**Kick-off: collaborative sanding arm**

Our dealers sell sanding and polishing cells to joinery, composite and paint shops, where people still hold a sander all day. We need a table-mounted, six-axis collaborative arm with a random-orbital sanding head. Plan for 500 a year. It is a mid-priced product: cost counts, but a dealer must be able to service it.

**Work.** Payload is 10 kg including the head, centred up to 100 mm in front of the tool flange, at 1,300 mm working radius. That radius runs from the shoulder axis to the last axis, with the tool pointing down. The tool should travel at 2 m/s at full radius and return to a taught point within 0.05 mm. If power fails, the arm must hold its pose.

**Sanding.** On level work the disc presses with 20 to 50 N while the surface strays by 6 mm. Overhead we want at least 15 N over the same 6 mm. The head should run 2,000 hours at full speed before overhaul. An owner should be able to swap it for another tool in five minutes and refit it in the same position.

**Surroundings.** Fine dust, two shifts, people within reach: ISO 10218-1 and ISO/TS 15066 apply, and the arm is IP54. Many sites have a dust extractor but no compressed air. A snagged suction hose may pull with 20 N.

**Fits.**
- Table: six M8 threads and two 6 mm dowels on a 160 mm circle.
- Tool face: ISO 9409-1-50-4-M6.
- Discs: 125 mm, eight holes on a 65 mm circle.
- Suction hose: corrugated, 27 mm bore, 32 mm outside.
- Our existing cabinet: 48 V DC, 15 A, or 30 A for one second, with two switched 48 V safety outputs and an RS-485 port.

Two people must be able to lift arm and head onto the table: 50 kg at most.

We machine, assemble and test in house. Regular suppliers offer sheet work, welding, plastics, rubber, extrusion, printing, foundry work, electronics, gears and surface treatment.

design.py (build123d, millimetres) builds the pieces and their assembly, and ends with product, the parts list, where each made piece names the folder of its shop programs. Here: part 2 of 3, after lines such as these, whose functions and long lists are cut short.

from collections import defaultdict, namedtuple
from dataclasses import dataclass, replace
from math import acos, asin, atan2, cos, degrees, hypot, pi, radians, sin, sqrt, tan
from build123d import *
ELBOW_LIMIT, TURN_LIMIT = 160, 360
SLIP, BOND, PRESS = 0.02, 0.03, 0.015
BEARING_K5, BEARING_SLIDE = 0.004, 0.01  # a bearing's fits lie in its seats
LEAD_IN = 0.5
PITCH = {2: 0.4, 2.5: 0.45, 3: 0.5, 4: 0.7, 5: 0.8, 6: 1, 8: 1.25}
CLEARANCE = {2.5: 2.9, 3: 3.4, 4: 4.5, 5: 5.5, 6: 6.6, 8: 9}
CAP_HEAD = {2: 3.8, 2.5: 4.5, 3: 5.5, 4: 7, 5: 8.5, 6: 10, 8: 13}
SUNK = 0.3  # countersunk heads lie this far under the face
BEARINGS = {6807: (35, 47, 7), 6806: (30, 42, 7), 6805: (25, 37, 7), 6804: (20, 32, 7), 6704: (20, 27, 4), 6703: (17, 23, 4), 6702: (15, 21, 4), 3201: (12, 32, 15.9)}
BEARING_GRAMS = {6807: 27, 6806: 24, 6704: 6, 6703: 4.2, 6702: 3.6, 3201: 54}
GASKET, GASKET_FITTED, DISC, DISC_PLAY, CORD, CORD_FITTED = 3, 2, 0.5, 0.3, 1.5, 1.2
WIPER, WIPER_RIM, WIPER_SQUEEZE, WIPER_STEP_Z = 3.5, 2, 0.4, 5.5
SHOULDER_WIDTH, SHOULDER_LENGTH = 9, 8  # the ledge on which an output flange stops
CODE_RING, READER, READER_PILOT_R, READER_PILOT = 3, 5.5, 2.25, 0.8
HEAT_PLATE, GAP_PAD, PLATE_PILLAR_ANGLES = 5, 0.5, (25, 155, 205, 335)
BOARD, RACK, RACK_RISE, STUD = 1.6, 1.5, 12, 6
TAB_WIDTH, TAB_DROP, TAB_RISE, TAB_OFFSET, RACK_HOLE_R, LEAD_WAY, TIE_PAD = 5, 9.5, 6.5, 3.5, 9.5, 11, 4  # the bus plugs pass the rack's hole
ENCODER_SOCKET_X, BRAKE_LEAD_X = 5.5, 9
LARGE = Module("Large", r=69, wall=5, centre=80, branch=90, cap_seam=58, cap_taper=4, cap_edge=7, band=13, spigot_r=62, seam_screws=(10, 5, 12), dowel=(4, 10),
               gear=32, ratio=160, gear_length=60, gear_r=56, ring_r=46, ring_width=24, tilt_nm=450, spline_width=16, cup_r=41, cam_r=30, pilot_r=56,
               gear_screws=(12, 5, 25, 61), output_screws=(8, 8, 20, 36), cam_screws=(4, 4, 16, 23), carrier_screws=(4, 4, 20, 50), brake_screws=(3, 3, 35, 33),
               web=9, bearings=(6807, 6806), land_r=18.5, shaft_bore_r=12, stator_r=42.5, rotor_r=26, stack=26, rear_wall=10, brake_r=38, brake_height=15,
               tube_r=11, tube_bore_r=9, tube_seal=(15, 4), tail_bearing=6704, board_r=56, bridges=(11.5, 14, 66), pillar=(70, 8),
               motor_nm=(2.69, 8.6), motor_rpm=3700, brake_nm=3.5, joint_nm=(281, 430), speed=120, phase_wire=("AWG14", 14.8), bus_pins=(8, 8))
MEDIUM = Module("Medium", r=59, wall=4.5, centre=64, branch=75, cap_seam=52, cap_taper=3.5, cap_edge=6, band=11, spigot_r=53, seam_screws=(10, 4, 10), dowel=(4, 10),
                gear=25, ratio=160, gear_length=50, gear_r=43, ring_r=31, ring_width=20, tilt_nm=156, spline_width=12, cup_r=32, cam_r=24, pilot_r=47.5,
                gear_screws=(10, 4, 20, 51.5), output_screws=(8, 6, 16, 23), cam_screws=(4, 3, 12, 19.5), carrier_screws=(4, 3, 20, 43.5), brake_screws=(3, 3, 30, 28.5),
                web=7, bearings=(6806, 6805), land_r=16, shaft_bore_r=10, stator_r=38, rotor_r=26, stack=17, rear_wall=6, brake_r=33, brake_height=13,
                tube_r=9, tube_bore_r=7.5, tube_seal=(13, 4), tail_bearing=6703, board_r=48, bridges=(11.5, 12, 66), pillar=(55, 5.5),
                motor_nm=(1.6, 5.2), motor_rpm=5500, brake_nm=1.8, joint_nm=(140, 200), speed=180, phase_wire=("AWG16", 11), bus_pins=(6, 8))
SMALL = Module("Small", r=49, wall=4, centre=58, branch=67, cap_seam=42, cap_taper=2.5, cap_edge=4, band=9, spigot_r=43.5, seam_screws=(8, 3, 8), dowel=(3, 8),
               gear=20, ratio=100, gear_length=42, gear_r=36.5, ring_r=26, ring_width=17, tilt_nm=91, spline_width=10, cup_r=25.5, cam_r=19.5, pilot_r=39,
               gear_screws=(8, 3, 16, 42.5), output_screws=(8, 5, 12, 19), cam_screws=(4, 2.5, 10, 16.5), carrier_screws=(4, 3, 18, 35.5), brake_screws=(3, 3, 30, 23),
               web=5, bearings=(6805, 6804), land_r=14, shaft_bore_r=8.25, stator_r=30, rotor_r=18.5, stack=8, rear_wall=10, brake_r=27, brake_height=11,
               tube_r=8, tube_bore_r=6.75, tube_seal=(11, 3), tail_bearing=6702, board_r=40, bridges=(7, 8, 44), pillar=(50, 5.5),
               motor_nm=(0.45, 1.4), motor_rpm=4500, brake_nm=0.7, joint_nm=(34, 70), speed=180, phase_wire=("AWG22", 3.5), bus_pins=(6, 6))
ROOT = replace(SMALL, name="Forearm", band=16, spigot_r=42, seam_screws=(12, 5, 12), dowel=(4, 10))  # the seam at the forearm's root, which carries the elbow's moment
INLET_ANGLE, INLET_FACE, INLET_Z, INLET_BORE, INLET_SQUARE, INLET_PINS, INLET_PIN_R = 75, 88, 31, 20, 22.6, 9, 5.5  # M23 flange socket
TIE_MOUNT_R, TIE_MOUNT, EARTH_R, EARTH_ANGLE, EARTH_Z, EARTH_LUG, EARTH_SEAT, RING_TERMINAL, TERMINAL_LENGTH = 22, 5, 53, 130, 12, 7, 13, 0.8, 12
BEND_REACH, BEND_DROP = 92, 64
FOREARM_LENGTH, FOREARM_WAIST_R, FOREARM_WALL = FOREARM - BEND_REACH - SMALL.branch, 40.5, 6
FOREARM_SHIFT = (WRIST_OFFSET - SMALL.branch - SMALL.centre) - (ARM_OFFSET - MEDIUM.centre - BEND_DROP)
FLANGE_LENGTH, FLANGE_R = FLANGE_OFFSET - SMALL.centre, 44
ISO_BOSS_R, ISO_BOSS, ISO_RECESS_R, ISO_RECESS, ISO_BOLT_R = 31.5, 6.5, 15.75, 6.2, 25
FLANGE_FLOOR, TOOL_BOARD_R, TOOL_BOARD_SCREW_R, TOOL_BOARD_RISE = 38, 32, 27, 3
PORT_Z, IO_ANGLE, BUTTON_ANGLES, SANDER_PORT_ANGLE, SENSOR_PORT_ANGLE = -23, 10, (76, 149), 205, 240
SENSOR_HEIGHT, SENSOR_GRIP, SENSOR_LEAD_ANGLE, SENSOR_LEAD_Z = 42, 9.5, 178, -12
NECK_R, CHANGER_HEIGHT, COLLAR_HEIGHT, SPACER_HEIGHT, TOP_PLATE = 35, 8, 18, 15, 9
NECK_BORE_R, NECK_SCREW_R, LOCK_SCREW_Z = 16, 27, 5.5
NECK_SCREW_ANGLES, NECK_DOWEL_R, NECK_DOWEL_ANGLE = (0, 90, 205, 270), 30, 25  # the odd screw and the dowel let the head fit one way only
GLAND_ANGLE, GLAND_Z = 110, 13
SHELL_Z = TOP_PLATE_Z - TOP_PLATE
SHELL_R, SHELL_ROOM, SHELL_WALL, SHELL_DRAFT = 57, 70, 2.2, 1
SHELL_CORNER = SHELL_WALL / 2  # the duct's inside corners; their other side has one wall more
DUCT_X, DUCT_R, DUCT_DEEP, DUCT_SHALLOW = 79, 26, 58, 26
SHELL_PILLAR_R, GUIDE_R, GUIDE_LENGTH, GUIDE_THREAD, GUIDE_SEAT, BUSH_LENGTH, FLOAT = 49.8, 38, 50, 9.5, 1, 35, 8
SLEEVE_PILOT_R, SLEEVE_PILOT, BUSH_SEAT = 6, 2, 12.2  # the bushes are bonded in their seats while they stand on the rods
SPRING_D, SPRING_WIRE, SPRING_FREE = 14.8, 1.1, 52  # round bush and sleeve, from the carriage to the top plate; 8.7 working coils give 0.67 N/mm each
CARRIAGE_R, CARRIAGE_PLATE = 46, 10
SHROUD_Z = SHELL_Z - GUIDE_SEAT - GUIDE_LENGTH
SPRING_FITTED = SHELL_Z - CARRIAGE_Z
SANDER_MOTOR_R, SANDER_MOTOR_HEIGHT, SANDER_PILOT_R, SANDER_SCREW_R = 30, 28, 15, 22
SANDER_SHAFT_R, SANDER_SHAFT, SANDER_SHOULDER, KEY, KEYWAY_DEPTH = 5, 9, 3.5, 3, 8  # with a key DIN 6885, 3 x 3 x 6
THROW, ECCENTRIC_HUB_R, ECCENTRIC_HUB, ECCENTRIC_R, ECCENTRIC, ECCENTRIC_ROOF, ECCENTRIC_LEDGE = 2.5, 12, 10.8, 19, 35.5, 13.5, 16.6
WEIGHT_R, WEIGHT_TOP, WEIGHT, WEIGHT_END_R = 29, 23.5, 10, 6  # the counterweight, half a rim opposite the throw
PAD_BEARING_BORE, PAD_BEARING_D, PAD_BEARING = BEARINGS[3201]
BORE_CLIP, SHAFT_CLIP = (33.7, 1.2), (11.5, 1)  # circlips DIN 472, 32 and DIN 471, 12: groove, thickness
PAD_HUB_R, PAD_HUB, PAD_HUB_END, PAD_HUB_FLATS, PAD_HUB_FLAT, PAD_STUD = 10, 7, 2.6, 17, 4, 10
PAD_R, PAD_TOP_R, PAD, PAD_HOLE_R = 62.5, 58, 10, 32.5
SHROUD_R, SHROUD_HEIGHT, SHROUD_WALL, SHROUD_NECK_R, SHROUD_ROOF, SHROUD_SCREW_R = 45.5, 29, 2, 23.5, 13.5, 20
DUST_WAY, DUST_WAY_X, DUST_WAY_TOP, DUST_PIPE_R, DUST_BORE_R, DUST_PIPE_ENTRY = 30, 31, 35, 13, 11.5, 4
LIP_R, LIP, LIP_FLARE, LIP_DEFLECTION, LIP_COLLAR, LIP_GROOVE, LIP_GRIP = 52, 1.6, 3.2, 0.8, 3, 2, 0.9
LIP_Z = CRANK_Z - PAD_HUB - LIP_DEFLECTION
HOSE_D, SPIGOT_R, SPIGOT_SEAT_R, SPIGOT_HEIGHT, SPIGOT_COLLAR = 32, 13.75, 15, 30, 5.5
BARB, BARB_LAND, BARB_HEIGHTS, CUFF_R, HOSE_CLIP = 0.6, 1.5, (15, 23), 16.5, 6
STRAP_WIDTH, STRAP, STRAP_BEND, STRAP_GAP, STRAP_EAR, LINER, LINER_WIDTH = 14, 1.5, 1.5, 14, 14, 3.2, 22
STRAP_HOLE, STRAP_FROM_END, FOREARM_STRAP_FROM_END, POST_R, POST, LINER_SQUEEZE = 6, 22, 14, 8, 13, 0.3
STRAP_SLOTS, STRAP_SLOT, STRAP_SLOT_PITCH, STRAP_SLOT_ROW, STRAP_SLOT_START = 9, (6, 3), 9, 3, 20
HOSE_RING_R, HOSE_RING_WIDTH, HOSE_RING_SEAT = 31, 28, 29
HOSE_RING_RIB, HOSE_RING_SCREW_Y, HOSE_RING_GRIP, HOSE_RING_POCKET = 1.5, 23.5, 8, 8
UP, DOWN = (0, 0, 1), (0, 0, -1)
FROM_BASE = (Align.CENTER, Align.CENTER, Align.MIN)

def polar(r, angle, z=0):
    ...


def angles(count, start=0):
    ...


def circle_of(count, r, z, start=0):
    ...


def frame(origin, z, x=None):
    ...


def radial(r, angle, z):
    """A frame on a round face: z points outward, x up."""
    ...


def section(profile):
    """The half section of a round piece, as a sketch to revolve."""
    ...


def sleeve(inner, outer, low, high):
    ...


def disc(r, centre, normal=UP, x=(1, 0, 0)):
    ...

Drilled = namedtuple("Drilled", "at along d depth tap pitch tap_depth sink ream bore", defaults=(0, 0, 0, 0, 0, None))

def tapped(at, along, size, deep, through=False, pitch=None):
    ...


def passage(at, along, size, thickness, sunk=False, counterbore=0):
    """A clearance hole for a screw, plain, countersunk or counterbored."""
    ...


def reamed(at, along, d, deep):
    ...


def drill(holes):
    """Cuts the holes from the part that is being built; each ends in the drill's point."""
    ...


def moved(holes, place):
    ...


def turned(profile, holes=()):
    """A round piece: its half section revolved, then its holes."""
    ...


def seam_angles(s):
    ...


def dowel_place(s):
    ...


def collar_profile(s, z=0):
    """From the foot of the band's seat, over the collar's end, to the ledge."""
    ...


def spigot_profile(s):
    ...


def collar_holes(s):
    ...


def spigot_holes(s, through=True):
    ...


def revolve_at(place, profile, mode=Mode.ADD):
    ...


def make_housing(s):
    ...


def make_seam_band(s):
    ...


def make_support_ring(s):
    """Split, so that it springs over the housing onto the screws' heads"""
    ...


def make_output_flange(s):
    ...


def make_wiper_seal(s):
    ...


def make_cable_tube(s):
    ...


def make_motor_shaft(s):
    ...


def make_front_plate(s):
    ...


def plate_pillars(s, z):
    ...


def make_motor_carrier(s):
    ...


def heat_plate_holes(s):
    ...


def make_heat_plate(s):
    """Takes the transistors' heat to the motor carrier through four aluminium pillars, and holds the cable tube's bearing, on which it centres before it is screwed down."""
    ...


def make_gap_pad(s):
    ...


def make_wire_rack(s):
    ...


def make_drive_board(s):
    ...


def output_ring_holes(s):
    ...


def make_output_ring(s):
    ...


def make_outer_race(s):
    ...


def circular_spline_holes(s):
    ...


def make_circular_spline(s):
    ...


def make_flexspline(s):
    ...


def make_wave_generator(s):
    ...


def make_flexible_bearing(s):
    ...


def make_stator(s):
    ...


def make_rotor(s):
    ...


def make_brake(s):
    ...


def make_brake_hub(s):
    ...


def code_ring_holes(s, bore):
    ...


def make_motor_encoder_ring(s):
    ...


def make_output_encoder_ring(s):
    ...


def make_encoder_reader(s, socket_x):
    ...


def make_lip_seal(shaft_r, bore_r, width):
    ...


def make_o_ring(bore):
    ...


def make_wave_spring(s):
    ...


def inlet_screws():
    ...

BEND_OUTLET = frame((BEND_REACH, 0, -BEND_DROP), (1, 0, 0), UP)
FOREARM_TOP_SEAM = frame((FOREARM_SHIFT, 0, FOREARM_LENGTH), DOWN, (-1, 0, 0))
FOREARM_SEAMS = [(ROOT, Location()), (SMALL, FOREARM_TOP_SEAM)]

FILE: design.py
def bend_body(wall=0):
    """A quarter bend that narrows from the elbow's collar to the forearm's, blended over the mitre between the two."""
    x, z, wide, narrow = BEND_REACH - ROOT.band, -MEDIUM.band, MEDIUM.r - wall, SMALL.r - wall
    sections = [((0, 0, z), (wide, 0, 0), wide), ((0, 0, -BEND_DROP), (wide, 0, narrow), wide - 2), ((x, 0, -BEND_DROP), (0, 0, narrow), narrow)]
    arc, faces = (1, sqrt(0.5), 1), []
    for u, v in ((1, 1), (-1, 1), (-1, -1), (1, -1)):
        net = [[Vector(centre) + Vector(inward) * a + Vector(0, half * b, 0) for a, b in ((u, 0), (u, v), (0, v))] for centre, inward, half in sections]
        faces.append(Face.make_bezier_surface(net, [[p * q for q in arc] for p in arc]))
    rims = Shell(faces).edges()
    return Solid(Shell(faces + [Face(Wire(rims.group_by(axis)[-1])) for axis in (Axis.Z, Axis.X)]))


def bend_room():
    with BuildPart() as room:
        add(bend_body(MEDIUM.wall))
        ends = ((MEDIUM, Location()), (ROOT, BEND_OUTLET))
        for s, seam in ends:
            split(bisect_by=Plane(seam).offset(-s.band - SHOULDER_LENGTH), keep=Keep.BOTTOM)
        for s, seam in ends:
            revolve_at(seam, sleeve(0, s.spigot_r - SHOULDER_WIDTH, -s.band - SHOULDER_LENGTH, 25))
    return room.part


def elbow_bend_holes():
    return collar_holes(MEDIUM) + moved(collar_holes(ROOT), BEND_OUTLET)


def make_elbow_bend():
    with BuildPart() as bend:
        add(bend_body())
        revolve_at(Location(), collar_profile(MEDIUM))
        revolve_at(BEND_OUTLET, collar_profile(ROOT))
        add(bend_room(), mode=Mode.SUBTRACT)
        drill(elbow_bend_holes())
    return bend.part


def forearm_radius(z):
    return SMALL.r - (SMALL.r - FOREARM_WAIST_R) * sin(pi * z / FOREARM_LENGTH)


def forearm_centre(z):
    t = z / FOREARM_LENGTH
    return (FOREARM_SHIFT * (t - sin(2 * pi * t) / (2 * pi)), 0, z)


def forearm_body(room=False):
    """The waisted outside, which leans toward the wrist, or the core's room with its two necks."""
    low, high = (18, FOREARM_LENGTH - 18) if room else (0, FOREARM_LENGTH)
    stations = [low + (high - low) * k / 12 for k in range(13)]
    with BuildPart() as body:
        loft([disc(forearm_radius(z) - FOREARM_WALL * room, forearm_centre(z), x=(0, -1, 0)) for z in stations])
        for s, seam in FOREARM_SEAMS if room else ():
            neck = s.spigot_r - SHOULDER_WIDTH
            revolve_at(seam, [(0, -40), (neck, -40), (neck, 5), (forearm_radius(low) - FOREARM_WALL - 0.5, low), (0, low)])
    return body.part


def forearm_holes():
    return spigot_holes(ROOT) + moved(spigot_holes(SMALL), FOREARM_TOP_SEAM)


def make_forearm():
    with BuildPart() as arm:
        add(forearm_body())
        add(forearm_body(room=True), mode=Mode.SUBTRACT)
        for s, seam in FOREARM_SEAMS:
            revolve_at(seam, spigot_profile(s))
        drill(forearm_holes())
    return arm.part


def tool_flange_profile():
    room, face = SMALL.spigot_r - SHOULDER_WIDTH, -FLANGE_LENGTH
    return [(0, face + ISO_RECESS), (ISO_RECESS_R, face + ISO_RECESS), (ISO_RECESS_R, face, 1), (ISO_BOSS_R - 0.01, face, 1), (ISO_BOSS_R - 0.01, face + ISO_BOSS), (FLANGE_R, face + ISO_BOSS, 1.5),
            (FLANGE_R, -16), (SMALL.r - 0.5, -12), (SMALL.r - 0.5, -SMALL.band), *collar_profile(SMALL), (room, -SMALL.band, LEAD_IN), (room, -FLANGE_FLOOR), (0, -FLANGE_FLOOR)]


def tool_board_screws(z):
    return [polar(TOOL_BOARD_SCREW_R, a, z) for a in (-20, 110, 180)]


def tool_flange_holes():
    face = [tapped(p, UP, 6, 8) for p in circle_of(4, ISO_BOLT_R, -FLANGE_LENGTH, 45)] + [reamed((ISO_BOLT_R, 0, -FLANGE_LENGTH), UP, 6, ISO_RECESS)]
    ports = [tapped(polar(FLANGE_R, a, PORT_Z), polar(-1, a), 8, 10, True, pitch=1) for a in (IO_ANGLE, *BUTTON_ANGLES, SANDER_PORT_ANGLE, SENSOR_PORT_ANGLE)]
    return face + [tapped(p, DOWN, 3, 6.5) for p in tool_board_screws(-FLANGE_FLOOR)] + ports + collar_holes(SMALL)


def make_tool_flange():
    return turned(tool_flange_profile(), tool_flange_holes())


def make_tool_board():
    return turned(sleeve(0, TOOL_BOARD_R, 0, BOARD), [Drilled(p, UP, 3.2, 2) for p in tool_board_screws(0)])


# ================================================================ Sanding head; most pieces hang from z = 0
def neck_dowel(z):
    return polar(NECK_DOWEL_R, NECK_DOWEL_ANGLE, z)


def neck_screws(z):
    return [polar(NECK_SCREW_R, a, z) for a in NECK_SCREW_ANGLES]


def force_sensor_holes():
    return ([passage(p, UP, 6, SENSOR_HEIGHT, counterbore=SENSOR_HEIGHT - SENSOR_GRIP) for p in circle_of(4, ISO_BOLT_R, -SENSOR_HEIGHT, 45)]
            + [tapped(p, UP, 6, 10) for p in circle_of(4, ISO_BOLT_R, -SENSOR_HEIGHT)] + [Drilled((ISO_BOLT_R, 0, 0), DOWN, 6.05, 7), Drilled(neck_dowel(-SENSOR_HEIGHT), UP, 4.1, 5)])


def make_force_sensor():
    r, low = FLANGE_R, -SENSOR_HEIGHT
    with BuildPart() as sensor:
        revolve(section([(0, low + 4), (ISO_RECESS_R, low + 4), (ISO_RECESS_R, low, LEAD_IN), (r - 1, low, 2), (r - 1, -27), (r - 2, -27), (r - 2, -26), (r, -26, LEAD_IN), (r, ISO_BOSS - 1, 3),
                         (ISO_BOSS_R + 1, ISO_BOSS - 1), (ISO_BOSS_R + 1, 0), (ISO_RECESS_R - SLIP, 0), (ISO_RECESS_R - SLIP, 4, LEAD_IN), (0, 4)]), Axis.Z)
        with Locations(radial(r - 1, SENSOR_LEAD_ANGLE, SENSOR_LEAD_Z)):
            Box(8, 8, 9, align=FROM_BASE)
        drill(force_sensor_holes())
    return sensor.part


def changer_plate_profile():
    low = -CHANGER_HEIGHT
    return [(0, low - 9.5), (NECK_BORE_R - SLIP, low - 9.5, LEAD_IN), (NECK_BORE_R - SLIP, low), (NECK_R, low, LEAD_IN), (NECK_R, 0, LEAD_IN), (ISO_RECESS_R - SLIP, 0), (ISO_RECESS_R - SLIP, 3, LEAD_IN), (0, 3)]


def changer_plate_holes():
    return ([passage(p, UP, 6, CHANGER_HEIGHT, sunk=True) for p in circle_of(4, ISO_BOLT_R, -CHANGER_HEIGHT)] + [reamed(neck_dowel(-CHANGER_HEIGHT), UP, 4, CHANGER_HEIGHT + 0.5)]
            + [tapped(polar(NECK_BORE_R, a, -CHANGER_HEIGHT - LOCK_SCREW_Z), polar(-1, a), 4, 8) for a in angles(4, 45)])


def make_changer_plate():
    return turned(changer_plate_profile(), changer_plate_holes())


def changer_collar_profile():
    return [(*p, 0.6) for p in sleeve(NECK_BORE_R, NECK_R, -COLLAR_HEIGHT, 0)]


def changer_collar_holes():
    wall = NECK_R - NECK_BORE_R
    return ([tapped(p, UP, 5, 12.5) for p in neck_screws(-COLLAR_HEIGHT)] + [tapped(polar(NECK_R, GLAND_ANGLE, -GLAND_Z), polar(-1, GLAND_ANGLE), 6, 8)._replace(depth=wall + 1)]
            + [passage(polar(NECK_R, a, -LOCK_SCREW_Z), polar(-1, a), 4, wall, sunk=True) for a in angles(4, 45)] + [Drilled(neck_dowel(-COLLAR_HEIGHT), UP, 4.1, COLLAR_HEIGHT + 0.5)])


def make_changer_collar():
    return turned(changer_collar_profile(), changer_collar_holes())


def neck_spacer_profile():
    pilot, low = NECK_BORE_R - SLIP, -SPACER_HEIGHT
    return [(13, low - 3, LEAD_IN), (pilot, low - 3, LEAD_IN), (pilot, low), (NECK_R, low, LEAD_IN), (NECK_R, 0, 1.5), (pilot, 0), (pilot, 2, LEAD_IN), (13, 2, 1.5)]


def neck_spacer_holes():
    return [passage(p, DOWN, 5, SPACER_HEIGHT) for p in neck_screws(0)]


def make_neck_spacer():
    return turned(neck_spacer_profile(), neck_spacer_holes())


def top_plate_plan():
    with BuildSketch() as plan:
        Circle(SHELL_R)
        with Locations((DUCT_X / 2, 0)):
            SlotCenterToCenter(DUCT_X, 2 * DUCT_R)
        fillet(plan.vertices().filter_by_position(Axis.X, 0, SHELL_R), 10)
    return plan.sketch


def guides(z):
    return circle_of(3, GUIDE_R, z, 60)


def top_plate_holes():
    z = -TOP_PLATE
    return ([passage(p, UP, 5, TOP_PLATE, counterbore=5.2) for p in neck_screws(z)] + [tapped(p, UP, 5, TOP_PLATE - SLEEVE_PILOT, True) for p in guides(z + SLEEVE_PILOT)]
            + [tapped(p, UP, 3, TOP_PLATE, True) for p in circle_of(4, SHELL_PILLAR_R, z, 45)])


def top_plate_bores():
    return [(0, NECK_BORE_R), (DUCT_X, SPIGOT_SEAT_R)]


def make_top_plate():
    with BuildPart() as plate:
        extrude(top_plate_plan(), -TOP_PLATE)
        for x, r in top_plate_bores():
            with Locations((x, 0)):
                Hole(r)
        chamfer(plate.edges().group_by(Axis.Z)[-1] + plate.edges().group_by(Axis.Z)[0], LEAD_IN)
        with Locations(guides(-TOP_PLATE)):  # the stop sleeves' seats
            Cylinder(SLEEVE_PILOT_R, SLEEVE_PILOT, align=FROM_BASE, mode=Mode.SUBTRACT)
        drill(top_plate_holes())
    return plate.part


def shell_body(wall=0):
    """The drum and the sloping dust duct, or with a wall the room in them."""
    deep, slope = SHELL_ROOM + SHELL_WALL - wall, Vector(-(DUCT_DEEP - DUCT_SHALLOW), 0, DUCT_X + DUCT_R - SHELL_R + 6)
    with BuildPart() as body:
        with BuildSketch():
            with Locations((DUCT_X / 2 + 15, 0)):
                SlotCenterToCenter(DUCT_X - 30, 2 * (DUCT_R - wall))
        extrude(amount=-(DUCT_DEEP + 5 - wall), taper=SHELL_DRAFT)
        split(bisect_by=Plane((DUCT_X + DUCT_R, 0, -DUCT_SHALLOW), z_dir=slope).offset(wall), keep=Keep.TOP)
        fillet(body.faces().sort_by(Axis((0, 0, 0), slope))[0].edges(), SHELL_CORNER + SHELL_WALL - wall)
        revolve(section([(0, -deep), (SHELL_R - wall - deep * tan(radians(SHELL_DRAFT)), -deep, 0.4 if wall else 1.5), (SHELL_R - wall, 0), (0, 0)]), Axis.Z)
        fillet(body.edges(Select.NEW).filter_by_position(Axis.Z, -deep, -1), SHELL_CORNER + wall)
    return body.part


def make_sander_shell():
    with BuildPart() as shell:
        add(shell_body())
        add(shell_body(SHELL_WALL), mode=Mode.SUBTRACT)
        Hole(CARRIAGE_R + 0.5)
        with PolarLocations(SHELL_PILLAR_R, 4, 45):
            Hole(CLEARANCE[3] / 2)
    return shell.part


def hose_spigot_profile(neck=SPIGOT_R):
    """The hose's cuff is pushed over two barbs, down to the collar; the shroud's pipe slides in the wide end of the bore."""
    seat, socket, socket_end = SPIGOT_SEAT_R + 2 * PRESS, DUST_PIPE_R + 0.5, DUST_PIPE_ENTRY + FLOAT + 0.5 - TOP_PLATE
    first, second = BARB_HEIGHTS
    barbs = [(neck, first), (SPIGOT_R + BARB, first), (SPIGOT_R + BARB, first + BARB_LAND), (neck, first + BARB_LAND), (neck, second), (SPIGOT_R + BARB, second), (SPIGOT_R + BARB, second + BARB_LAND), (SPIGOT_R - 0.7, SPIGOT_HEIGHT)]
    return [(socket, -TOP_PLATE, LEAD_IN), (seat, -TOP_PLATE, LEAD_IN), (seat, 0), (CUFF_R, 0), (CUFF_R, SPIGOT_COLLAR), (neck, SPIGOT_COLLAR), *dict.fromkeys(barbs),
            (DUST_BORE_R, SPIGOT_HEIGHT, 0.3), (DUST_BORE_R, socket_end), (socket, socket_end)]


def make_hose_spigot():
    return turned(hose_spigot_profile())


def make_hose_cuff():
    return turned([(SPIGOT_R - 0.25, SPIGOT_COLLAR, LEAD_IN), (CUFF_R, SPIGOT_COLLAR), (CUFF_R, SPIGOT_HEIGHT, LEAD_IN), (SPIGOT_R - 0.25, SPIGOT_HEIGHT)])


def make_hose_clip():
    with BuildPart() as clip:
        revolve(section(sleeve(CUFF_R - 0.3, CUFF_R + 0.7, 0, HOSE_CLIP)), Axis.Z)
        with Locations((-CUFF_R - 2, 0)):
            Box(3.5, 8, HOSE_CLIP, align=FROM_BASE)
    return clip.part


def carriage_profile():
    return [(*p, LEAD_IN) for p in sleeve(SANDER_PILOT_R, CARRIAGE_R, -CARRIAGE_PLATE, 0)]


def carriage_holes():
    z = -CARRIAGE_PLATE
    return ([Drilled(p, UP, BUSH_SEAT, CARRIAGE_PLATE + 0.5, sink=BUSH_SEAT + 0.8) for p in guides(z)] + [passage(p, UP, 4, CARRIAGE_PLATE, counterbore=4.5) for p in circle_of(4, SANDER_SCREW_R, z)]
            + [tapped(p, UP, 3, CARRIAGE_PLATE, True) for p in circle_of(4, SHROUD_SCREW_R, z, 45)])


def carriage_notch():
    """Lets the dust duct through."""
    with BuildSketch() as notch:
        with Locations((DUST_WAY_X - 0.5, 0)):
            RectangleRounded(30, DUST_WAY + 12, 6, align=(Align.MIN, Align.CENTER))
    return notch.sketch


def make_carriage():
    with BuildPart() as carriage:
        revolve(section(carriage_profile()), Axis.Z)
        extrude(carriage_notch(), -CARRIAGE_PLATE, mode=Mode.SUBTRACT)
        drill(carriage_holes())
    return carriage.part


def dust_way(wall=0):
    """The duct's side view, from the shroud's roof up the shell's slope to the pipe; with a wall, the passage in it."""
    floor, near, far = -SHROUD_ROOF - SHROUD_WALL, DUCT_X - DUST_WAY / 2, DUCT_X + DUST_WAY / 2
    with BuildSketch(Plane.XZ) as side:
        Polygon((SHROUD_NECK_R + 1, floor), (SHROUD_R + 1, floor), (50, -4), (far, 22), (far, DUST_WAY_TOP), (near, DUST_WAY_TOP), (DUST_WAY_X, 12), (DUST_WAY_X, -0.5), (SHROUD_NECK_R + 1, -3), align=None)
        if wall:
            offset(amount=-wall, kind=Kind.INTERSECTION)
    return side.sketch


def make_dust_shroud():
    """Hood, duct and pipe in one: a closed way from the pad's holes to the hose spigot, which floats with the carriage and passes by motor and guides."""
    wall, neck, roof, end = SHROUD_WALL, SHROUD_NECK_R, -SHROUD_ROOF, -SHROUD_HEIGHT
    groove, pipe_top = SHROUD_R - LIP_GROOVE, SHELL_Z - SHROUD_Z + DUST_PIPE_ENTRY
    with BuildPart() as shroud:
        revolve(section([(SANDER_PILOT_R + 0.5, 0), (SANDER_PILOT_R + 0.5, -wall), (neck, -wall), (neck, roof - wall, 1), (SHROUD_R - wall, roof - wall), (SHROUD_R - wall, end + 9), (groove - wall, end + 6), (groove - wall, end),
                         (SHROUD_R - 1, end, 0.6), (SHROUD_R - 1, end + 1.5), (groove, end + 1.5), (groove, end + 1.5 + LIP_COLLAR), (SHROUD_R, end + 1.5 + LIP_COLLAR), (SHROUD_R, roof), (neck + wall, roof), (neck + wall, 0)]), Axis.Z)
        extrude(dust_way(), DUST_WAY / 2, both=True)
        revolve_at(Pos(DUCT_X, 0), [(0, DUST_WAY_TOP), (DUST_PIPE_R, DUST_WAY_TOP), (DUST_PIPE_R, pipe_top, LEAD_IN), (0, pipe_top)])
        extrude(dust_way(wall), DUST_WAY / 2 - wall, both=True, mode=Mode.SUBTRACT)
        revolve_at(Pos(DUCT_X, 0), sleeve(0, DUST_BORE_R, DUST_WAY_TOP - wall, pipe_top), Mode.SUBTRACT)
        with BuildSketch(Plane.XY.offset(roof)):
            Circle(SHROUD_R - wall - 0.5)
            with Locations((neck + 1 + wall, 0)):
                Rectangle(SHROUD_R, DUST_WAY - 2 * wall, align=(Align.MIN, Align.CENTER), mode=Mode.INTERSECT)
        extrude(amount=-wall, mode=Mode.SUBTRACT)
        drill([passage(p, DOWN, 3, wall) for p in circle_of(4, SHROUD_SCREW_R, 0, 45)])
    return shroud.part


def pad_brake_profile():
    """Up the outside, then down the bore."""
    outside, grip, collar = SHROUD_R - 1 - LIP_GRIP + LIP, SHROUD_R - LIP_GROOVE - LIP_GRIP, SHROUD_Z - SHROUD_HEIGHT + 1.5 - LIP_Z
    return [(LIP_R, 0), (LIP_R - 0.1, 1), (outside, LIP_FLARE), (outside - 0.1, collar + LIP_COLLAR), (grip, collar + LIP_COLLAR), (grip, collar), (outside - LIP, collar), (outside - LIP, LIP_FLARE - 1.2), (LIP_R - 2, 0)]


def make_pad_brake():
    """A rubber lip, stretched into the shroud's groove. The pad bends it back by LIP_DEFLECTION, with about 5 N: it closes the shroud, and keeps the free pad from running up to the motor's speed."""
    return turned(pad_brake_profile())


def stop_sleeve_profile():
    """Pressed into the top plate, it locates the guide rod in its reamed bore, and the rod's shoulder clamps its floor; it centres the spring, and the bush stops on its end."""
    end, pilot = GUIDE_SEAT + GUIDE_LENGTH - BUSH_LENGTH - FLOAT, SLEEVE_PILOT_R + PRESS
    return [(2.7, -SLEEVE_PILOT), (pilot, -SLEEVE_PILOT, 0.3), (pilot, end, LEAD_IN), (3, end), (3, GUIDE_SEAT), (2.7, GUIDE_SEAT)]


def make_stop_sleeve():
    return turned(stop_sleeve_profile())


def sander_motor_holes():
    return [tapped(p, UP, 4, 8) for p in circle_of(4, SANDER_SCREW_R, 0)]


def make_sander_motor():
    r = SANDER_SHAFT_R + 2.03
    return turned([(r, -3), (SANDER_PILOT_R - SLIP, -3, LEAD_IN), (SANDER_PILOT_R - SLIP, 0), (SANDER_MOTOR_R, 0), (SANDER_MOTOR_R, SANDER_MOTOR_HEIGHT, 2), (0, SANDER_MOTOR_HEIGHT),
                   (0, 22), (r, 22), (r, 18.05), (15.3, 18.05), (15.3, 4.95), (r, 4.95)], sander_motor_holes())


def sander_rotor_holes():
    return [tapped((0, 0, -SANDER_SHOULDER - SANDER_SHAFT), UP, 4, 10)]


def make_sander_rotor():
    r, shoulder, end = SANDER_SHAFT_R - 0.005, SANDER_SHAFT_R + 2, -SANDER_SHOULDER - SANDER_SHAFT
    with BuildPart() as rotor:
        revolve(section([(0, end), (r, end, LEAD_IN), (r, -SANDER_SHOULDER), (shoulder, -SANDER_SHOULDER), (shoulder, 5), (15, 5), (15, 18), (shoulder, 18), (shoulder, 21.5), (0, 21.5)]), Axis.Z)
        with Locations((SANDER_SHAFT_R - 0.3, 0, end + 1.5)):
            Box(KEY, KEY, 2 * KEY, align=FROM_BASE)
        drill(sander_rotor_holes())
    return rotor.part


def eccentric_profile(rim=ECCENTRIC_R, grooved=True):
    """About the pad bearing's axis. The bearing's outer ring lies between the ledge and a circlip."""
    seat, clip = PAD_BEARING_D / 2, -ECCENTRIC_LEDGE - PAD_BEARING
    groove = [(seat, clip), (BORE_CLIP[0] / 2, clip), (BORE_CLIP[0] / 2, clip - BORE_CLIP[1] - 0.1), (seat, clip - BORE_CLIP[1] - 0.1)]
    weight = [(ECCENTRIC_R, -WEIGHT_TOP - WEIGHT), (rim, -WEIGHT_TOP - WEIGHT), (rim, -WEIGHT_TOP), (ECCENTRIC_R, -WEIGHT_TOP)]
    return [(0, -ECCENTRIC_ROOF), (seat - 2, -ECCENTRIC_ROOF), (seat - 2, -ECCENTRIC_LEDGE), (seat, -ECCENTRIC_LEDGE), *groove * grooved, (seat, -ECCENTRIC, LEAD_IN), (ECCENTRIC_R, -ECCENTRIC, LEAD_IN),
            *weight * (rim > ECCENTRIC_R), (ECCENTRIC_R, -ECCENTRIC_HUB, 1), (ECCENTRIC_HUB_R, -ECCENTRIC_HUB), (ECCENTRIC_HUB_R, 0, LEAD_IN), (0, 0)]


def eccentric_holes():
    return [passage((-THROW, 0, -ECCENTRIC_ROOF), UP, 4, ECCENTRIC_ROOF - SANDER_SHAFT, sunk=True)]


def make_eccentric():
    """Keyed to the motor's shaft and screwed against its shoulder. The half rim lies in the plane of all that orbits, so it balances force and couple."""
    with BuildPart() as eccentric:
        revolve(section(eccentric_profile()), Axis.Z)
        revolve(Rot(0, 0, 90) * section(sleeve(ECCENTRIC_R, WEIGHT_R, -WEIGHT_TOP - WEIGHT, -WEIGHT_TOP)), Axis.Z, 180)
        with BuildSketch(), PolarLocations(ECCENTRIC_R + 2 * WEIGHT_END_R, 2, 90):  # the cutter's run-out
            SlotOverall(4 * WEIGHT_END_R, 2 * WEIGHT_END_R)
        extrude(amount=-ECCENTRIC, mode=Mode.SUBTRACT)
        shaft, floor = SANDER_SHAFT_R, -SANDER_SHAFT - 1
        revolve_at(Pos(-THROW, 0), [(0, floor), (shaft, floor), (shaft, -0.3), (shaft + 0.3, 0), (0, 0)], Mode.SUBTRACT)
        with BuildSketch(Pos(shaft - THROW, 0)):
            SlotCenterToCenter(KEY, KEY)
        extrude(amount=-KEYWAY_DEPTH, mode=Mode.SUBTRACT)
        drill(eccentric_holes())
    return eccentric.part


def pad_hub_profile(stock=0):
    """The pad's spindle: the bearing's inner ring lies between its shoulder and a circlip. With stock for grinding, it has no groove yet."""
    seat, clip, top = PAD_BEARING_BORE / 2 + (stock or BEARING_K5), PAD_BEARING + SHAFT_CLIP[1] + 0.1, PAD_BEARING + PAD_HUB_END
    groove = [(seat, PAD_BEARING), (SHAFT_CLIP[0] / 2, PAD_BEARING), (SHAFT_CLIP[0] / 2, clip), (seat, clip)]
    return [(0, -PAD_HUB), (PAD_HUB_R, -PAD_HUB, LEAD_IN), (PAD_HUB_R, -1.5, LEAD_IN), (seat + 2, -1.5), (seat + 2, 0), (seat, 0), *groove * (not stock), (seat, top, LEAD_IN), (0, top)]


def pad_hub_holes():
    return [tapped((0, 0, -PAD_HUB), UP, 8, PAD_STUD + 2)]


def make_pad_hub():
    with BuildPart() as hub:
        revolve(section(pad_hub_profile()), Axis.Z)
        with Locations((0, 0, -PAD_HUB)), PolarLocations(PAD_HUB_FLATS / 2 + 2, 2):  # for the flat spanner that goes in under the lip
            Box(4, 2 * PAD_HUB_R, PAD_HUB_FLAT, align=FROM_BASE, mode=Mode.SUBTRACT)
        drill(pad_hub_holes())
    return hub.part


def dust_holes():
    return [Drilled(p, DOWN, 9, PAD + 1) for p in circle_of(8, PAD_HOLE_R, 0, 22.5)]


def make_pad():
    return turned([(0, -PAD), (PAD_R, -PAD), (PAD_R, 2 - PAD), (PAD_TOP_R, 0), (4, 0), (4, PAD_STUD, 0.8), (0, PAD_STUD)], dust_holes())


def make_abrasive_disc():
    return turned(sleeve(0, PAD_R, -0.8, 0), dust_holes())


# ================================================================ Hose holders
def strap_ear_angle(r):
    return asin((STRAP_GAP / 2 + STRAP + STRAP_BEND) / (r + STRAP + STRAP_BEND))


def strap_slots(r, count):
    """Two rows of slots beside the ears: angle and height."""
    return [(degrees((STRAP_SLOT_START + k * STRAP_SLOT_PITCH) / r), side * STRAP_SLOT_ROW) for k in range(count) for side in (1, -1)]


def make_strap(r, post_angle, slots):
    """A rolled strip of inside radius r; its two ears point along +x."""
    a, y = strap_ear_angle(r), STRAP_GAP / 2
    root = (r + STRAP + STRAP_BEND) * cos(a)
    with BuildPart() as strap:
        with BuildSketch():
            with BuildLine():
                for radius, ear, bend in ((r, y, STRAP_BEND + STRAP), (r + STRAP, y + STRAP, STRAP_BEND)):
                    ThreePointArc((radius * cos(a), radius * sin(a)), (-radius, 0), (radius * cos(a), -radius * sin(a)))
                    for side in (1, -1):
                        RadiusArc((radius * cos(a), side * radius * sin(a)), (root, side * ear), -side * bend)
                for side in (1, -1):
                    Polyline((root, side * y), (r + STRAP_EAR, side * y), (r + STRAP_EAR, side * (y + STRAP)), (root, side * (y + STRAP)))
            make_face()
        extrude(amount=STRAP_WIDTH / 2, both=True)
        if slots:
            with BuildSketch(*(radial(r, *slot) for slot in strap_slots(r, slots))):
                SlotOverall(*STRAP_SLOT, rotation=90)
            extrude(amount=2 * STRAP, both=True, mode=Mode.SUBTRACT)
        drill([passage((r + STRAP_EAR - STRAP_HOLE, y + STRAP, 0), (0, -1, 0), 5, STRAP_GAP + 2 * STRAP), passage(polar(r + STRAP, post_angle), polar(-1, post_angle), 5, STRAP)])
    return strap.part


def make_liner(radius_at, z, post_angle):
    """Rubber channel under a strap, as it lies on the tapering arm."""
    half, r, lip = LINER_WIDTH / 2, radius_at(z) + LINER, STRAP_WIDTH / 2
    with BuildPart() as liner:
        revolve(section([(radius_at(z - half) - LINER_SQUEEZE, -half), (r + STRAP, -half), (r + STRAP, -lip), (r, -lip), (r, lip), (r + STRAP, lip), (r + STRAP, half),
                         (radius_at(z + half) - LINER_SQUEEZE, half)]), Axis.Z)
        with Locations((r, 0)):
            Box(20, STRAP_GAP + 6, 2 * LINER_WIDTH, mode=Mode.SUBTRACT)
        drill([Drilled(polar(r + STRAP, post_angle), polar(-1, post_angle), 11, 6)])
    return liner.part

def hose_post_profile():
    return [(CLEARANCE[5] / 2, 0), (POST_R - 0.1, 0, LEAD_IN), (POST_R - 0.1, POST, LEAD_IN), (CLEARANCE[5] / 2, POST)]


def make_hose_post():
    return turned(hose_post_profile())


def hose_ring_profile():
    """The rib in the bore lies in a fold of the hose, and keeps each joint's slack in its place."""
    bore, half = HOSE_D / 2, HOSE_RING_WIDTH / 2
    return [*((*p, 4) for p in sleeve(bore, HOSE_RING_R, -half, half)), (bore, 1.2), (bore - HOSE_RING_RIB, 0.6), (bore - HOSE_RING_RIB, -0.6), (bore, -1.2)]


def hose_ring_screws(x):
    return [(x, side * HOSE_RING_SCREW_Y, 0) for side in (1, -1)]


def hose_ring_holes():
    return [tapped((HOSE_RING_SEAT, 0, 0), (-1, 0, 0), 5, HOSE_RING_SEAT - HOSE_D / 2, True)] + [tapped(p, (1, 0, 0), 4, 13.5) for p in hose_ring_screws(0)]


def make_hose_ring():
    with BuildPart() as ring:
        revolve(section(hose_ring_profile()), Axis.Z)
        split(bisect_by=Plane.YZ, keep=Keep.TOP)
        with Locations(radial(HOSE_RING_SEAT, 0, 0)):
            Cylinder(POST_R, 5, align=FROM_BASE, mode=Mode.SUBTRACT)
        drill(hose_ring_holes())
    return ring.part


def hose_ring_cap_holes():
    return [passage(p, (1, 0, 0), 4, HOSE_RING_GRIP) for p in hose_ring_screws(-HOSE_RING_GRIP)]


def make_hose_ring_cap():
    """The half that comes off to change the hose."""
    with BuildPart() as cap:
        revolve(section(hose_ring_profile()), Axis.Z)
        split(bisect_by=Plane.YZ, keep=Keep.BOTTOM)
        with BuildSketch(Plane.YZ.offset(-HOSE_RING_GRIP)), PolarLocations(HOSE_RING_SCREW_Y + 5, 2):
            SlotCenterToCenter(10, HOSE_RING_POCKET)
        extrude(amount=-HOSE_RING_R, mode=Mode.SUBTRACT)
        drill(hose_ring_cap_holes())
    return cap.part


# ================================================================ Standard parts
def with_hexagon(profile, across, z, depth, mode):
    with BuildPart() as piece:
        revolve(section(profile), Axis.Z)
        with BuildSketch(Plane.XY.offset(z)):
            RegularPolygon(across / 2, 6, major_radius=False)
        extrude(amount=depth, mode=mode)
    return piece.part


def make_screw(standard, size, length):
    r = size / 2
    head = {"ISO4762": [(r, 0), (CAP_HEAD[size] / 2, 0), (CAP_HEAD[size] / 2, size, 0.1 * size), (0, size)],
            "ISO10642": [(r, -0.62 * size), (1.12 * size, 0), (0, 0)],
            "ISO7380": [(r, 0), (0.95 * size, 0), (0.95 * size, 0.1 * size), (0.75 * size, 0.36 * size), (0.42 * size, 0.55 * size), (0, 0.55 * size)],
            "low head": [(r, 0), (0.9 * size, 0), (0.9 * size, 0.3 * size, 0.3), (0, 0.3 * size)],
            "ISO4026": [(r, 0), (0, 0)]}[standard]
    key = {"ISO4762": 0.8, "ISO4026": 0.5}.get(standard, 0.62) * size
    return with_hexagon([(0, -length), (r, -length, 0.1 * size), *head], key, head[-1][1], -0.45 * size, Mode.SUBTRACT)


def make_guide_rod():
    """Shoulder screw with the sizes of ISO 7379, 6 x 50, M5; the shank is ground to g6 for the ball bush."""
    return with_hexagon([(0, -GUIDE_LENGTH - GUIDE_THREAD), (2.5, -GUIDE_LENGTH - GUIDE_THREAD, LEAD_IN), (2.5, -GUIDE_LENGTH), (2.995, -GUIDE_LENGTH), (2.995, 0), (5, 0), (5, 4.5, LEAD_IN), (0, 4.5)], 3, 4.5, -2.5, Mode.SUBTRACT)


def make_lock_nut():
    with BuildPart() as nut:
        add(with_hexagon([(0, 0), (3.75, 0), (3.75, 6.2, LEAD_IN), (0, 6.2)], 8, 0, 4.7, Mode.ADD))
        Hole(2.5)
    return nut.part


def make_pillar(length, size, across):
    """Hexagon pillar, with a stud below and a tapped hole above."""
    with BuildPart() as pillar:
        add(with_hexagon([(0, -STUD), (size / 2, -STUD, 0.3), (size / 2, 0), (0, 0)], across, 0, length, Mode.ADD))
        with Locations((0, 0, length)):
            Hole(size / 2, 8)
    return pillar.part


def make_circlip(groove, thickness, width):
    """As it lies in its groove; a negative width points inward, for a bore."""
    r = groove / 2
    with BuildPart() as clip:
        revolve(Rot(0, 0, 12) * section(sleeve(*sorted((r, r + width)), 0, thickness)), Axis.Z, 336)
        with Locations([polar(r + width, side * 22) for side in (1, -1)]):
            Cylinder(1.6, thickness, align=FROM_BASE)
            Hole(0.85)
    return clip.part


def make_ring(bore, outside, width):
    """Washers, spacers, bushes, and coil springs at their fitted length."""
    return turned(sleeve(bore / 2, outside / 2, 0, width))


def make_bearing_ring(number, outer):
    bore, outside, width = BEARINGS[number]
    r, gap = bore / 2 + max(1.9, (outside - bore) / 6), 0.03 * outer
    race = [(r - 0.4 + gap, 0), (r - 0.4 + gap, width / 2 - 1), (r + 0.6 + gap, width / 2), (r - 0.4 + gap, width / 2 + 1), (r - 0.4 + gap, width)]
    seat = (outside if outer else bore) / 2
    return turned([(seat, 0, 0.4), *race, (seat, width, 0.4)])


def make_inlet_socket():
    with BuildPart() as socket:  # M23 flange socket
        with BuildSketch():
            RectangleRounded(28, 28, 2.5)
        extrude(amount=2.5)
        revolve(section([(0, -14), (INLET_BORE / 2 - 0.1, -14, LEAD_IN), (INLET_BORE / 2 - 0.1, 0), (10.5, 0), (10.5, 9), (11.5, 9), (11.5, 20, LEAD_IN), (9.5, 20), (9.5, 8), (0, 8)]), Axis.Z)
        with Locations((0, 0, 8)), PolarLocations(INLET_PIN_R, INLET_PINS):
            Cylinder(0.8, 8, align=FROM_BASE)
        drill([passage(p, UP, 3, 2.5) for p in inlet_screws()])
    return socket.part


def make_ring_terminal():
    """The wire leaves along +x."""
    with BuildPart() as terminal:
        with BuildSketch():
            Circle(4)
            Rectangle(TERMINAL_LENGTH, 3, align=(Align.MIN, Align.CENTER))
            Circle(2.15, mode=Mode.SUBTRACT)
        extrude(amount=RING_TERMINAL)
        revolve_at(frame((TERMINAL_LENGTH, 0, 2.1), (-1, 0, 0)), sleeve(0, 2, 0, 5))
    return terminal.part


def make_grommet_strip():
    """Lines the wire rack's hole, from one side of the tab round to the other."""
    r, wall = RACK_HOLE_R, 0.8
    with BuildPart() as strip:
        revolve(Rot(0, 0, -50) * section([(r - wall, -wall, 0.4), (r + 1.5, -wall), (r + 1.5, 0), (r, 0), (r, RACK), (r + 1.5, RACK), (r + 1.5, RACK + wall), (r - wall, RACK + wall, 0.4)]), Axis.Z, 280)
    return strip.part


def make_tie_mount():
    with BuildPart() as mount:
        Box(19, 19, 2, align=FROM_BASE)
        Box(10, 10, TIE_MOUNT, align=FROM_BASE)
    return mount.part


def make_tie_pad(r):
    """Self-adhesive tie mount, as it lies on a round face of radius r, or in a bore of radius -r."""
    with BuildPart() as pad:  # its base is flat, and its foam tape takes up the curve
        with Locations((0, 0, -1)):
            Box(10, 10, 2.5, align=FROM_BASE)
            Box(6, 5, TIE_PAD + 1, align=FROM_BASE)
        with Locations((0, 0, -r)):
            Cylinder(abs(r), 20, rotation=(90, 90, 0), mode=Mode.SUBTRACT if r > 0 else Mode.INTERSECT)
    return pad.part


def make_tool_socket():
    return with_hexagon([(0, -6), (4, -6, LEAD_IN), (4, 9, LEAD_IN), (0, 9)], 10, 0, 2, Mode.ADD)


def make_socket_cap():
    return turned([(4, 0), (5.5, 0, LEAD_IN), (5.5, 4), (5, 4), (5, 5), (5.5, 5), (5.5, 11, 1), (0, 11), (0, 7), (4, 7)])


def make_angled_plug():
    """M8 plug; the cable leaves along +x."""
    with BuildPart() as plug:
        revolve(section([(4, 0), (5.2, 0, LEAD_IN), (5.2, 8), (4.6, 8), (4.6, 19, 1.5), (0, 19), (0, 7), (4, 7)]), Axis.Z)
        revolve_at(frame((0, 0, 13.5), (1, 0, 0)), [(0, 0), (3.8, 0), (2.8, 13), (0, 13)])
    return plug.part


def make_teach_button():
    return turned([(0, -6), (4, -6, LEAD_IN), (4, 0), (6, 0), (6, 1.5, 0.8), (4, 1.5), (4, 0.8), (3.5, 0.8), (3.5, 2.2, 0.4), (0, 2.2)])


def make_feed_through():
    return turned([(0, -6), (3, -6, LEAD_IN), (3, 0), (4, 0), (4, 3), (3, 3), (3, 16, 1), (0, 16)])


def make_float_spring():
    return make_ring(SPRING_D - 2 * SPRING_WIRE, SPRING_D, SPRING_FITTED)


# ================================================================ Layout: pieces, their copies, and the order in which they go together
shapes, pieces, places, bodies, tie_pads = {}, {}, defaultdict(list), defaultdict(list), defaultdict(list)
joins, joints, couples, drives, harnesses, order = [], [], [], [], [], []

GREY, WHITE, BLACK, NAVY = "#8a8991 paint", "#ecebea paint", "#161616 paint", "#1b1a5e rubber"
CAST, BAR, SHEET = "aluminium A356", "aluminium 6061-T6", "aluminium 5052-H32"  # castings are heat-treated to T6 before machining


def spot(place, point=(0, 0, 0)):
    return [round(v, 4) for v in (place * Pos(point)).position]


def way(place, direction=UP):
    return [round(v, 6) for v in (place * Pos(direction)).position - place.position]


def kind(name, words, make, *sizes):
    if name not in shapes:
        shapes[name], pieces[name] = make(*sizes), words
    return name


def made(name, material, finish, make, *sizes, **words):
    return kind(name, {"folder": name.lower().replace(" ", "_"), "material": material, "finish": finish, **words}, make, *sizes)


def bought(name, sold_as, material, finish, grams, make, *sizes, **words):
    return kind(name, {"bought": sold_as, "material": material, "finish": finish, "grams": grams, **words}, make, *sizes)


def screw(size, length, standard="ISO4762"):
    head = {"ISO4762": "Cap", "ISO10642": "Countersunk", "ISO7380": "Button", "ISO4026": "Set"}[standard]
    return kind(f"{head} screw M{size}x{length}", {"bought": f"{standard} M{size}x{length}"}, make_screw, standard, size, length)


def dowel(d, length):
    return kind(f"Dowel {d}x{length}", {"bought": f"ISO2338 {d}x{length}"}, turned, [(0, 0), (d / 2, 0, 0.1 * d), (d / 2, length, 0.1 * d), (0, length)])


def thread(male, d, start, end, pitch=None):
    return {"male": male, "d": d, "pitch": pitch or PITCH[d], "from": [0, 0, start], "to": [0, 0, end]}


def threads_of(holes):
    return [{"male": False, "d": h.tap, "pitch": h.pitch, "from": list(h.at), "to": list(Vector(h.at) + Vector(h.along) * h.tap_depth)} for h in holes if h.tap]


def pillar(length, size=3, across=5, metal="brass"):
    grams = round({"brass": 0.0068, "aluminium": 0.0023}[metal] * across**2 * length, 1)
    return bought(f"Pillar M{size}x{length}", f"hexagon pillar M{size} x {length}, {across:g} across flats, male-female", metal, metal, grams, make_pillar, length, size, across,
                  threads=[thread(True, size, 0, -STUD), thread(False, size, length, length - 8)])


def put(name, place, body):
    places[name].append(place)
    bodies[body].append(f"{name}-{len(places[name])}")
    return bodies[body][-1]


def put_bearing(number, place, outer_body, inner_body):
    copies = []
    for ring, body, thirds in (("outer", outer_body, 2), ("inner", inner_body, 1)):
        words = {"bought": f"BEARING {number}"}
        if number in BEARING_GRAMS:
            words = {"bought": f"ball bearing {number}-2RS", "material": "bearing steel", "finish": "steel", "grams": round(BEARING_GRAMS[number] * thirds / 3, 1)}
        copies.append(put(kind(f"Bearing {number} {ring} ring", words, make_bearing_ring, number, ring == "outer"), place, body))
    return copies


def step(copies, place, side, travel):
    """These copies come in along the frame's z, from that side."""
    return {"put": [copies] if isinstance(copies, str) else copies, "from": way(place, (0, 0, side)), "travel": travel}


def fasten(name, place, points, side, body, travel=40):
    """Screws or pillars at these points, with their heads toward that side."""
    # Threads in metal take medium thread locker, those of sockets and buttons thread sealant; neither is listed as a join
    return step([put(name, place * Pos(p) * Rot(0 if side > 0 else 180, 0, 0), body) for p in points], place, side, travel)


def group(name, *steps):
    order.append({"group": name, "steps": list(steps)})
    return "@" + name


def close_seam(s, seam, body):
    for a in seam_angles(s):
        order.append(fasten(screw(*s.seam_screws[1:], "ISO10642"), seam * radial(s.seat_r - SUNK, a, -s.band / 2), [(0, 0, 0)], 1, body, 15))
    place = seam * Pos(0, 0, -s.band)
    order.append({"put": [put(made(f"{s.name} support ring", "acetal (POM)", "white plastic", make_support_ring, s, flexible=True), place * Rot(0, 0, 90), body)], "in_place": "opened"})
    order.append({"put": [put(made(f"{s.name} seam band", "rubber NBR", "black rubber" if s is ROOT else NAVY, make_seam_band, s), place, body)], "in_place": "opened"})  # endless, and stretched over the link


def seam_dowel(s, seam, spigot, body):
    pin = put(dowel(*s.dowel), seam * Pos(dowel_place(s)) * Pos(0, 0, -0.4 * s.dowel[1]), body)
    joins.append([pin, spigot, "press"])
    return step(pin, seam, -1, 12)


def stick_tie_pad(name, on, place, r, angle, z, body):
    at = place * radial(abs(r), angle, z) * Rot(180 * (r < 0), 0, 0)
    pad = put(bought(f"{name} tie pad", "self-adhesive cable tie mount 10 x 10", "PA6", "black plastic", 0.3, make_tie_pad, r), at, body)
    joins.append([pad, on, "glue"])
    tie_pads[on].append((pad, at))
    return step(pad, at, 1, 10)


def build_joint(axis, s, at, seam, fixed, output, housing_moves=False, span=(-TURN_LIMIT, TURN_LIMIT)):
    """One module, built aside. Its housing lies in the frame at, on the body fixed; its output lies in the frame seam, on the body output."""
    rotor_body, up = f"{axis} rotor", lambda z: at * Pos(0, 0, z)
    own = lambda name, material, finish, make: made(f"{s.name} {name}", material, finish, make, s)
    unit = lambda name, sold_as, material, finish, grams, make, *sizes, **words: bought(f"{s.name} {name}", sold_as, material, finish, grams[(LARGE, MEDIUM, SMALL).index(s)], make, *(sizes or [s]), **words)
    gear = f"strain wave reducer, size {s.gear}, {s.ratio}:1, hollow, with crossed roller bearing for {s.tilt_nm} Nm of tilt"
    motor = f"frameless servo motor {2 * s.stator_r:g} x {s.stack}, 48 V, {s.motor_nm[0]} Nm, peak {s.motor_nm[1]} Nm, wound for {s.motor_rpm} rpm without load"
    brake_name = f"spring-applied brake, 48 V, {s.brake_nm} Nm"

    housing = put(own("housing", CAST, WHITE if s is SMALL else GREY, make_housing), at, fixed)
    spline = put(unit("circular spline", gear, "ductile iron", "steel", (850, 480, 260), make_circular_spline, threads=threads_of(circular_spline_holes(s))), at, fixed)
    race = put(unit("crossed roller outer ring", gear, "bearing steel", "blackened steel", (870, 560, 330), make_outer_race), at, fixed)
    ring = put(unit("crossed roller inner ring", gear, "bearing steel", "steel", (1130, 420, 260), make_output_ring, threads=threads_of(output_ring_holes(s))), seam, output)
    cup = put(unit("flexspline", gear, "alloy steel", "steel", (130, 80, 50), make_flexspline), seam, output)
    cam = put(unit("wave generator", gear, "steel", "steel", (180, 75, 35), make_wave_generator), at, rotor_body)
    cam_bearing = put(unit("wave generator bearing", gear, "bearing steel", "steel", (120, 55, 25), make_flexible_bearing), at, rotor_body)
    o_ring = put(kind(f"{s.name} O-ring", {"bought": f"ORING {2 * s.cup_r + 7:g}x{CORD}"}, make_o_ring, 2 * s.cup_r + 7), up(s.gear_length - CORD_FITTED / 2), fixed)
    plate = put(own("front plate", BAR, "aluminium", make_front_plate), at, fixed)
    seal = put(unit("shaft seal", f"shaft seal {2 * s.land_r:g} x {2 * s.front_seat_r:g} x 4", "rubber NBR", "black rubber", (5, 4, 3), make_lip_seal, s.land_r, s.front_seat_r, 4), up(s.seal_z), fixed)
    front, rear = put_bearing(s.bearings[0], up(s.front_z), fixed, rotor_body), put_bearing(s.bearings[1], up(s.rear_z), fixed, rotor_body)
    spring = put(unit("wave spring", f"wave spring washer for a {2 * s.rear_seat_r:g} bore, 2.4 high free, 1 fitted", "spring steel", "steel", (1, 1, 1), make_wave_spring), up(s.rear_z + 7), fixed)
    carrier = put(own("motor carrier", BAR, "aluminium", make_motor_carrier), at, fixed)
    stator = put(unit("stator", motor, "copper", "copper", (750, 330, 150), make_stator), at, fixed)
    shaft = put(own("motor shaft", "alloy steel 42CrMo4", "steel", make_motor_shaft), at, rotor_body)
    rotor = put(unit("rotor", motor, "steel", "blackened steel", (250, 190, 40), make_rotor), at, rotor_body)
    tube = put(own("cable tube", "alloy steel 42CrMo4", "steel", make_cable_tube), seam, output)
    seal_r, seal_width = s.tube_seal
    inner_seal = put(unit("tube seal", f"shaft seal {2 * s.tube_r:g} x {2 * seal_r:g} x {seal_width}", "rubber NBR", "black rubber", (3, 2, 1), make_lip_seal, s.tube_r, *s.tube_seal), up(s.ledge_z - 3 - seal_width), rotor_body)
    brake = put(unit("brake", brake_name, "steel", "blackened steel", (370, 240, 130), make_brake), up(s.brake_z), fixed)
    hub = put(unit("brake hub", brake_name, "steel", "steel", (55, 40, 22), make_brake_hub), up(s.brake_z), rotor_body)
    fast_at, slow_at = up(s.fast_ring_z), seam * Pos(0, 0, s.slow_ring_z)
    fast_ring = put(unit("motor encoder ring", "magnetic code ring, 17 bit", "steel", "blackened steel", (16, 13, 11), make_motor_encoder_ring, threads=threads_of(code_ring_holes(s, s.flat))), fast_at, rotor_body)
    slow_ring = put(unit("output encoder ring", "absolute magnetic code ring, 20 bit", "steel", "blackened steel", (24, 19, 14), make_output_encoder_ring, threads=threads_of(code_ring_holes(s, s.tube_end_r))), slow_at, output)
    readers = [put(unit(f"{name} encoder reader", f"absolute encoder reader, {counts}, SSI, 3.3 V", "FR4", "#1f6b3a plastic", (10, 8, 6), make_encoder_reader, s, x), up(s.encoder_z + z), fixed)
               for name, counts, x, z in (("motor", "17 bit, multi-turn by a Wiegand counter without battery", ENCODER_SOCKET_X, 0), ("output", "20 bit", -ENCODER_SOCKET_X, READER))]
    heat_plate = put(own("heat plate", SHEET, "aluminium", make_heat_plate), up(s.heat_z), fixed)
    tail = put_bearing(s.tail_bearing, up(s.heat_z + HEAT_PLATE - BEARINGS[s.tail_bearing][2]), fixed, output)
    gap_pad = put(unit("thermal pad", "self-adhesive thermal gap pad {:g} x {:g} x 0.6, 3 W/mK".format(*s.bridges[1:]), "silicone", "#7f9bb5 rubber", (1.6, 1.4, 0.6), make_gap_pad), at * Pos(s.bridge_x, 0, s.heat_z + HEAT_PLATE), fixed)
    wiper = put(own("wiper seal", "rubber NBR", "black rubber", make_wiper_seal), up(WIPER_STEP_Z) * Rot(180, 0, 0), fixed)
    flange = put(own("output flange", BAR, "aluminium", make_output_flange), seam, output)
    board = put(own("drive board", "FR4", "black plastic", make_drive_board), up(s.board_z), fixed)
    rack = put(own("wire rack", SHEET, "aluminium", make_wire_rack), up(s.rack_z), fixed)
    grommet = put(bought("Grommet strip", "adhesive-lined grommet strip for 1.5 sheet", "TPE", "black rubber", 0.2, make_grommet_strip), up(s.rack_z), fixed)
    joins.extend([a, b, "press"] for a, b in ((seal, plate), (front[1], shaft), (rear[1], shaft), (inner_seal, cam), (tube, ring)))
    joins.extend([a, b, "glue"] for a, b in ((stator, carrier), (rotor, shaft), (front[0], plate), (tail[0], heat_plate), (gap_pad, heat_plate), (wiper, housing), (grommet, rack)))

    def bolt(screws, place, z, side, body, start=0, travel=40):
        count, size, length, r = screws
        return fasten(screw(size, length), place, circle_of(count, r, z, start), side, body, travel)

    def on_corners(name, z):
        return fasten(name, at, circle_of(4, s.pillar_r, z, 45), 1, fixed, 20)

    def set_screw(place, r, body):
        return fasten(screw(2, 4, "ISO4026"), place * radial(r + 4, 0, CODE_RING / 2), [(0, 0, 0)], 1, body, 15)

    reach = s.board_z + 10
    front_end = group(f"{axis} front plate", {"put": [plate]}, step(seal, at, -1, 15), step(front, at, 1, 15))
    rear_end = group(f"{axis} stator", {"put": [carrier]}, step(spring, at, -1, 60), step(rear, at, -1, 60), step(stator, at, -1, 60))
    motor_group = group(f"{axis} motor", {"put": [shaft]}, step(front_end, at, 1, 90), step(rotor, at, 1, 70), step(rear_end, at, 1, 80),
                        step([cam, cam_bearing], at, -1, 15), bolt(s.cam_screws, at, s.cam_z, -1, rotor_body), step(inner_seal, at, -1, 15))
    cartridge = group(f"{axis} drive", {"put": [spline, race, ring, cup]}, step(tube, at, -1, reach), step(o_ring, at, 1, 100), step(motor_group, at, 1, 110),
                      bolt(s.carrier_screws, at, s.carrier_z + s.carrier_flange, 1, fixed), step([brake, hub], at, 1, 45),
                      step(fast_ring, at, 1, 25), set_screw(fast_at, s.flat - BOND, rotor_body), step(readers[0], at, 1, 25),
                      step(slow_ring, at, 1, 20), set_screw(slow_at, s.tube_end_r - BEARING_SLIDE, output), step(readers[1], at, 1, 20), bolt(s.brake_screws, at, s.encoder_z + 2 * READER, 1, fixed),
                      fasten(pillar(s.pillar[0], s.carrier_screws[1], s.pillar[1], "aluminium"), at, plate_pillars(s, s.heat_z - s.pillar[0]), 1, fixed, 20))
    cooler = group(f"{axis} heat plate", {"put": [heat_plate]}, step(tail, at, 1, 10), step(gap_pad, at, 1, 10))
    module = group(f"{axis} module", {"put": [housing]}, step(cartridge, at, -1, reach), bolt(s.gear_screws, at, s.gear_length - s.spline_width, -1, fixed, 180 / s.gear_screws[0], 80),
                   step(flange, at, -1, 20), bolt(s.output_screws, seam, -s.web, -1, output), step(wiper, at, -1, 25), seam_dowel(s, seam, flange, output),
                   step(cooler, at, 1, 40), fasten(screw(s.carrier_screws[1], 8, "ISO7380"), at, plate_pillars(s, s.heat_z + HEAT_PLATE - heat_plate_holes(s)[0].bore[1]), 1, fixed),
                   on_corners(kind("Washer M3", {"bought": "ISO7089 M3"}, make_ring, 3.2, 7, GAP_PAD), s.board_z - GAP_PAD), step(board, at, 1, 40),
                   on_corners(pillar(RACK_RISE), s.board_z + BOARD), step(rack, at, 1, 30), {"put": [grommet], "in_place": "wound"}, on_corners(pillar(RACK_RISE), s.rack_z + RACK))

    on, moves = (output, fixed) if housing_moves else (fixed, output)
    joints.append({"name": axis, "type": "hinge", "on": on, "moves": moves, "at": spot(up(s.centre)), "axis": way(at), "range": list(span)})
    joints.append({"name": rotor_body, "type": "hinge", "on": fixed, "moves": rotor_body, "at": spot(up(s.stack_z)), "axis": way(at)})
    couples.append({"follows": rotor_body, "drive": axis, "ratio": s.ratio if housing_moves else -s.ratio, "between": [cam_bearing, cup], "unit": True})
    drives.append({"joint": axis, "by": [stator, rotor], "rated": s.joint_nm[0], "peak": s.joint_nm[1], "speed": s.speed, "brake": True})
    return Built(axis, s, at, fixed, module, cartridge, housing, board, rack, stator, brake, readers)


Built = namedtuple("Built", "axis size at body group cartridge housing board rack stator brake readers")
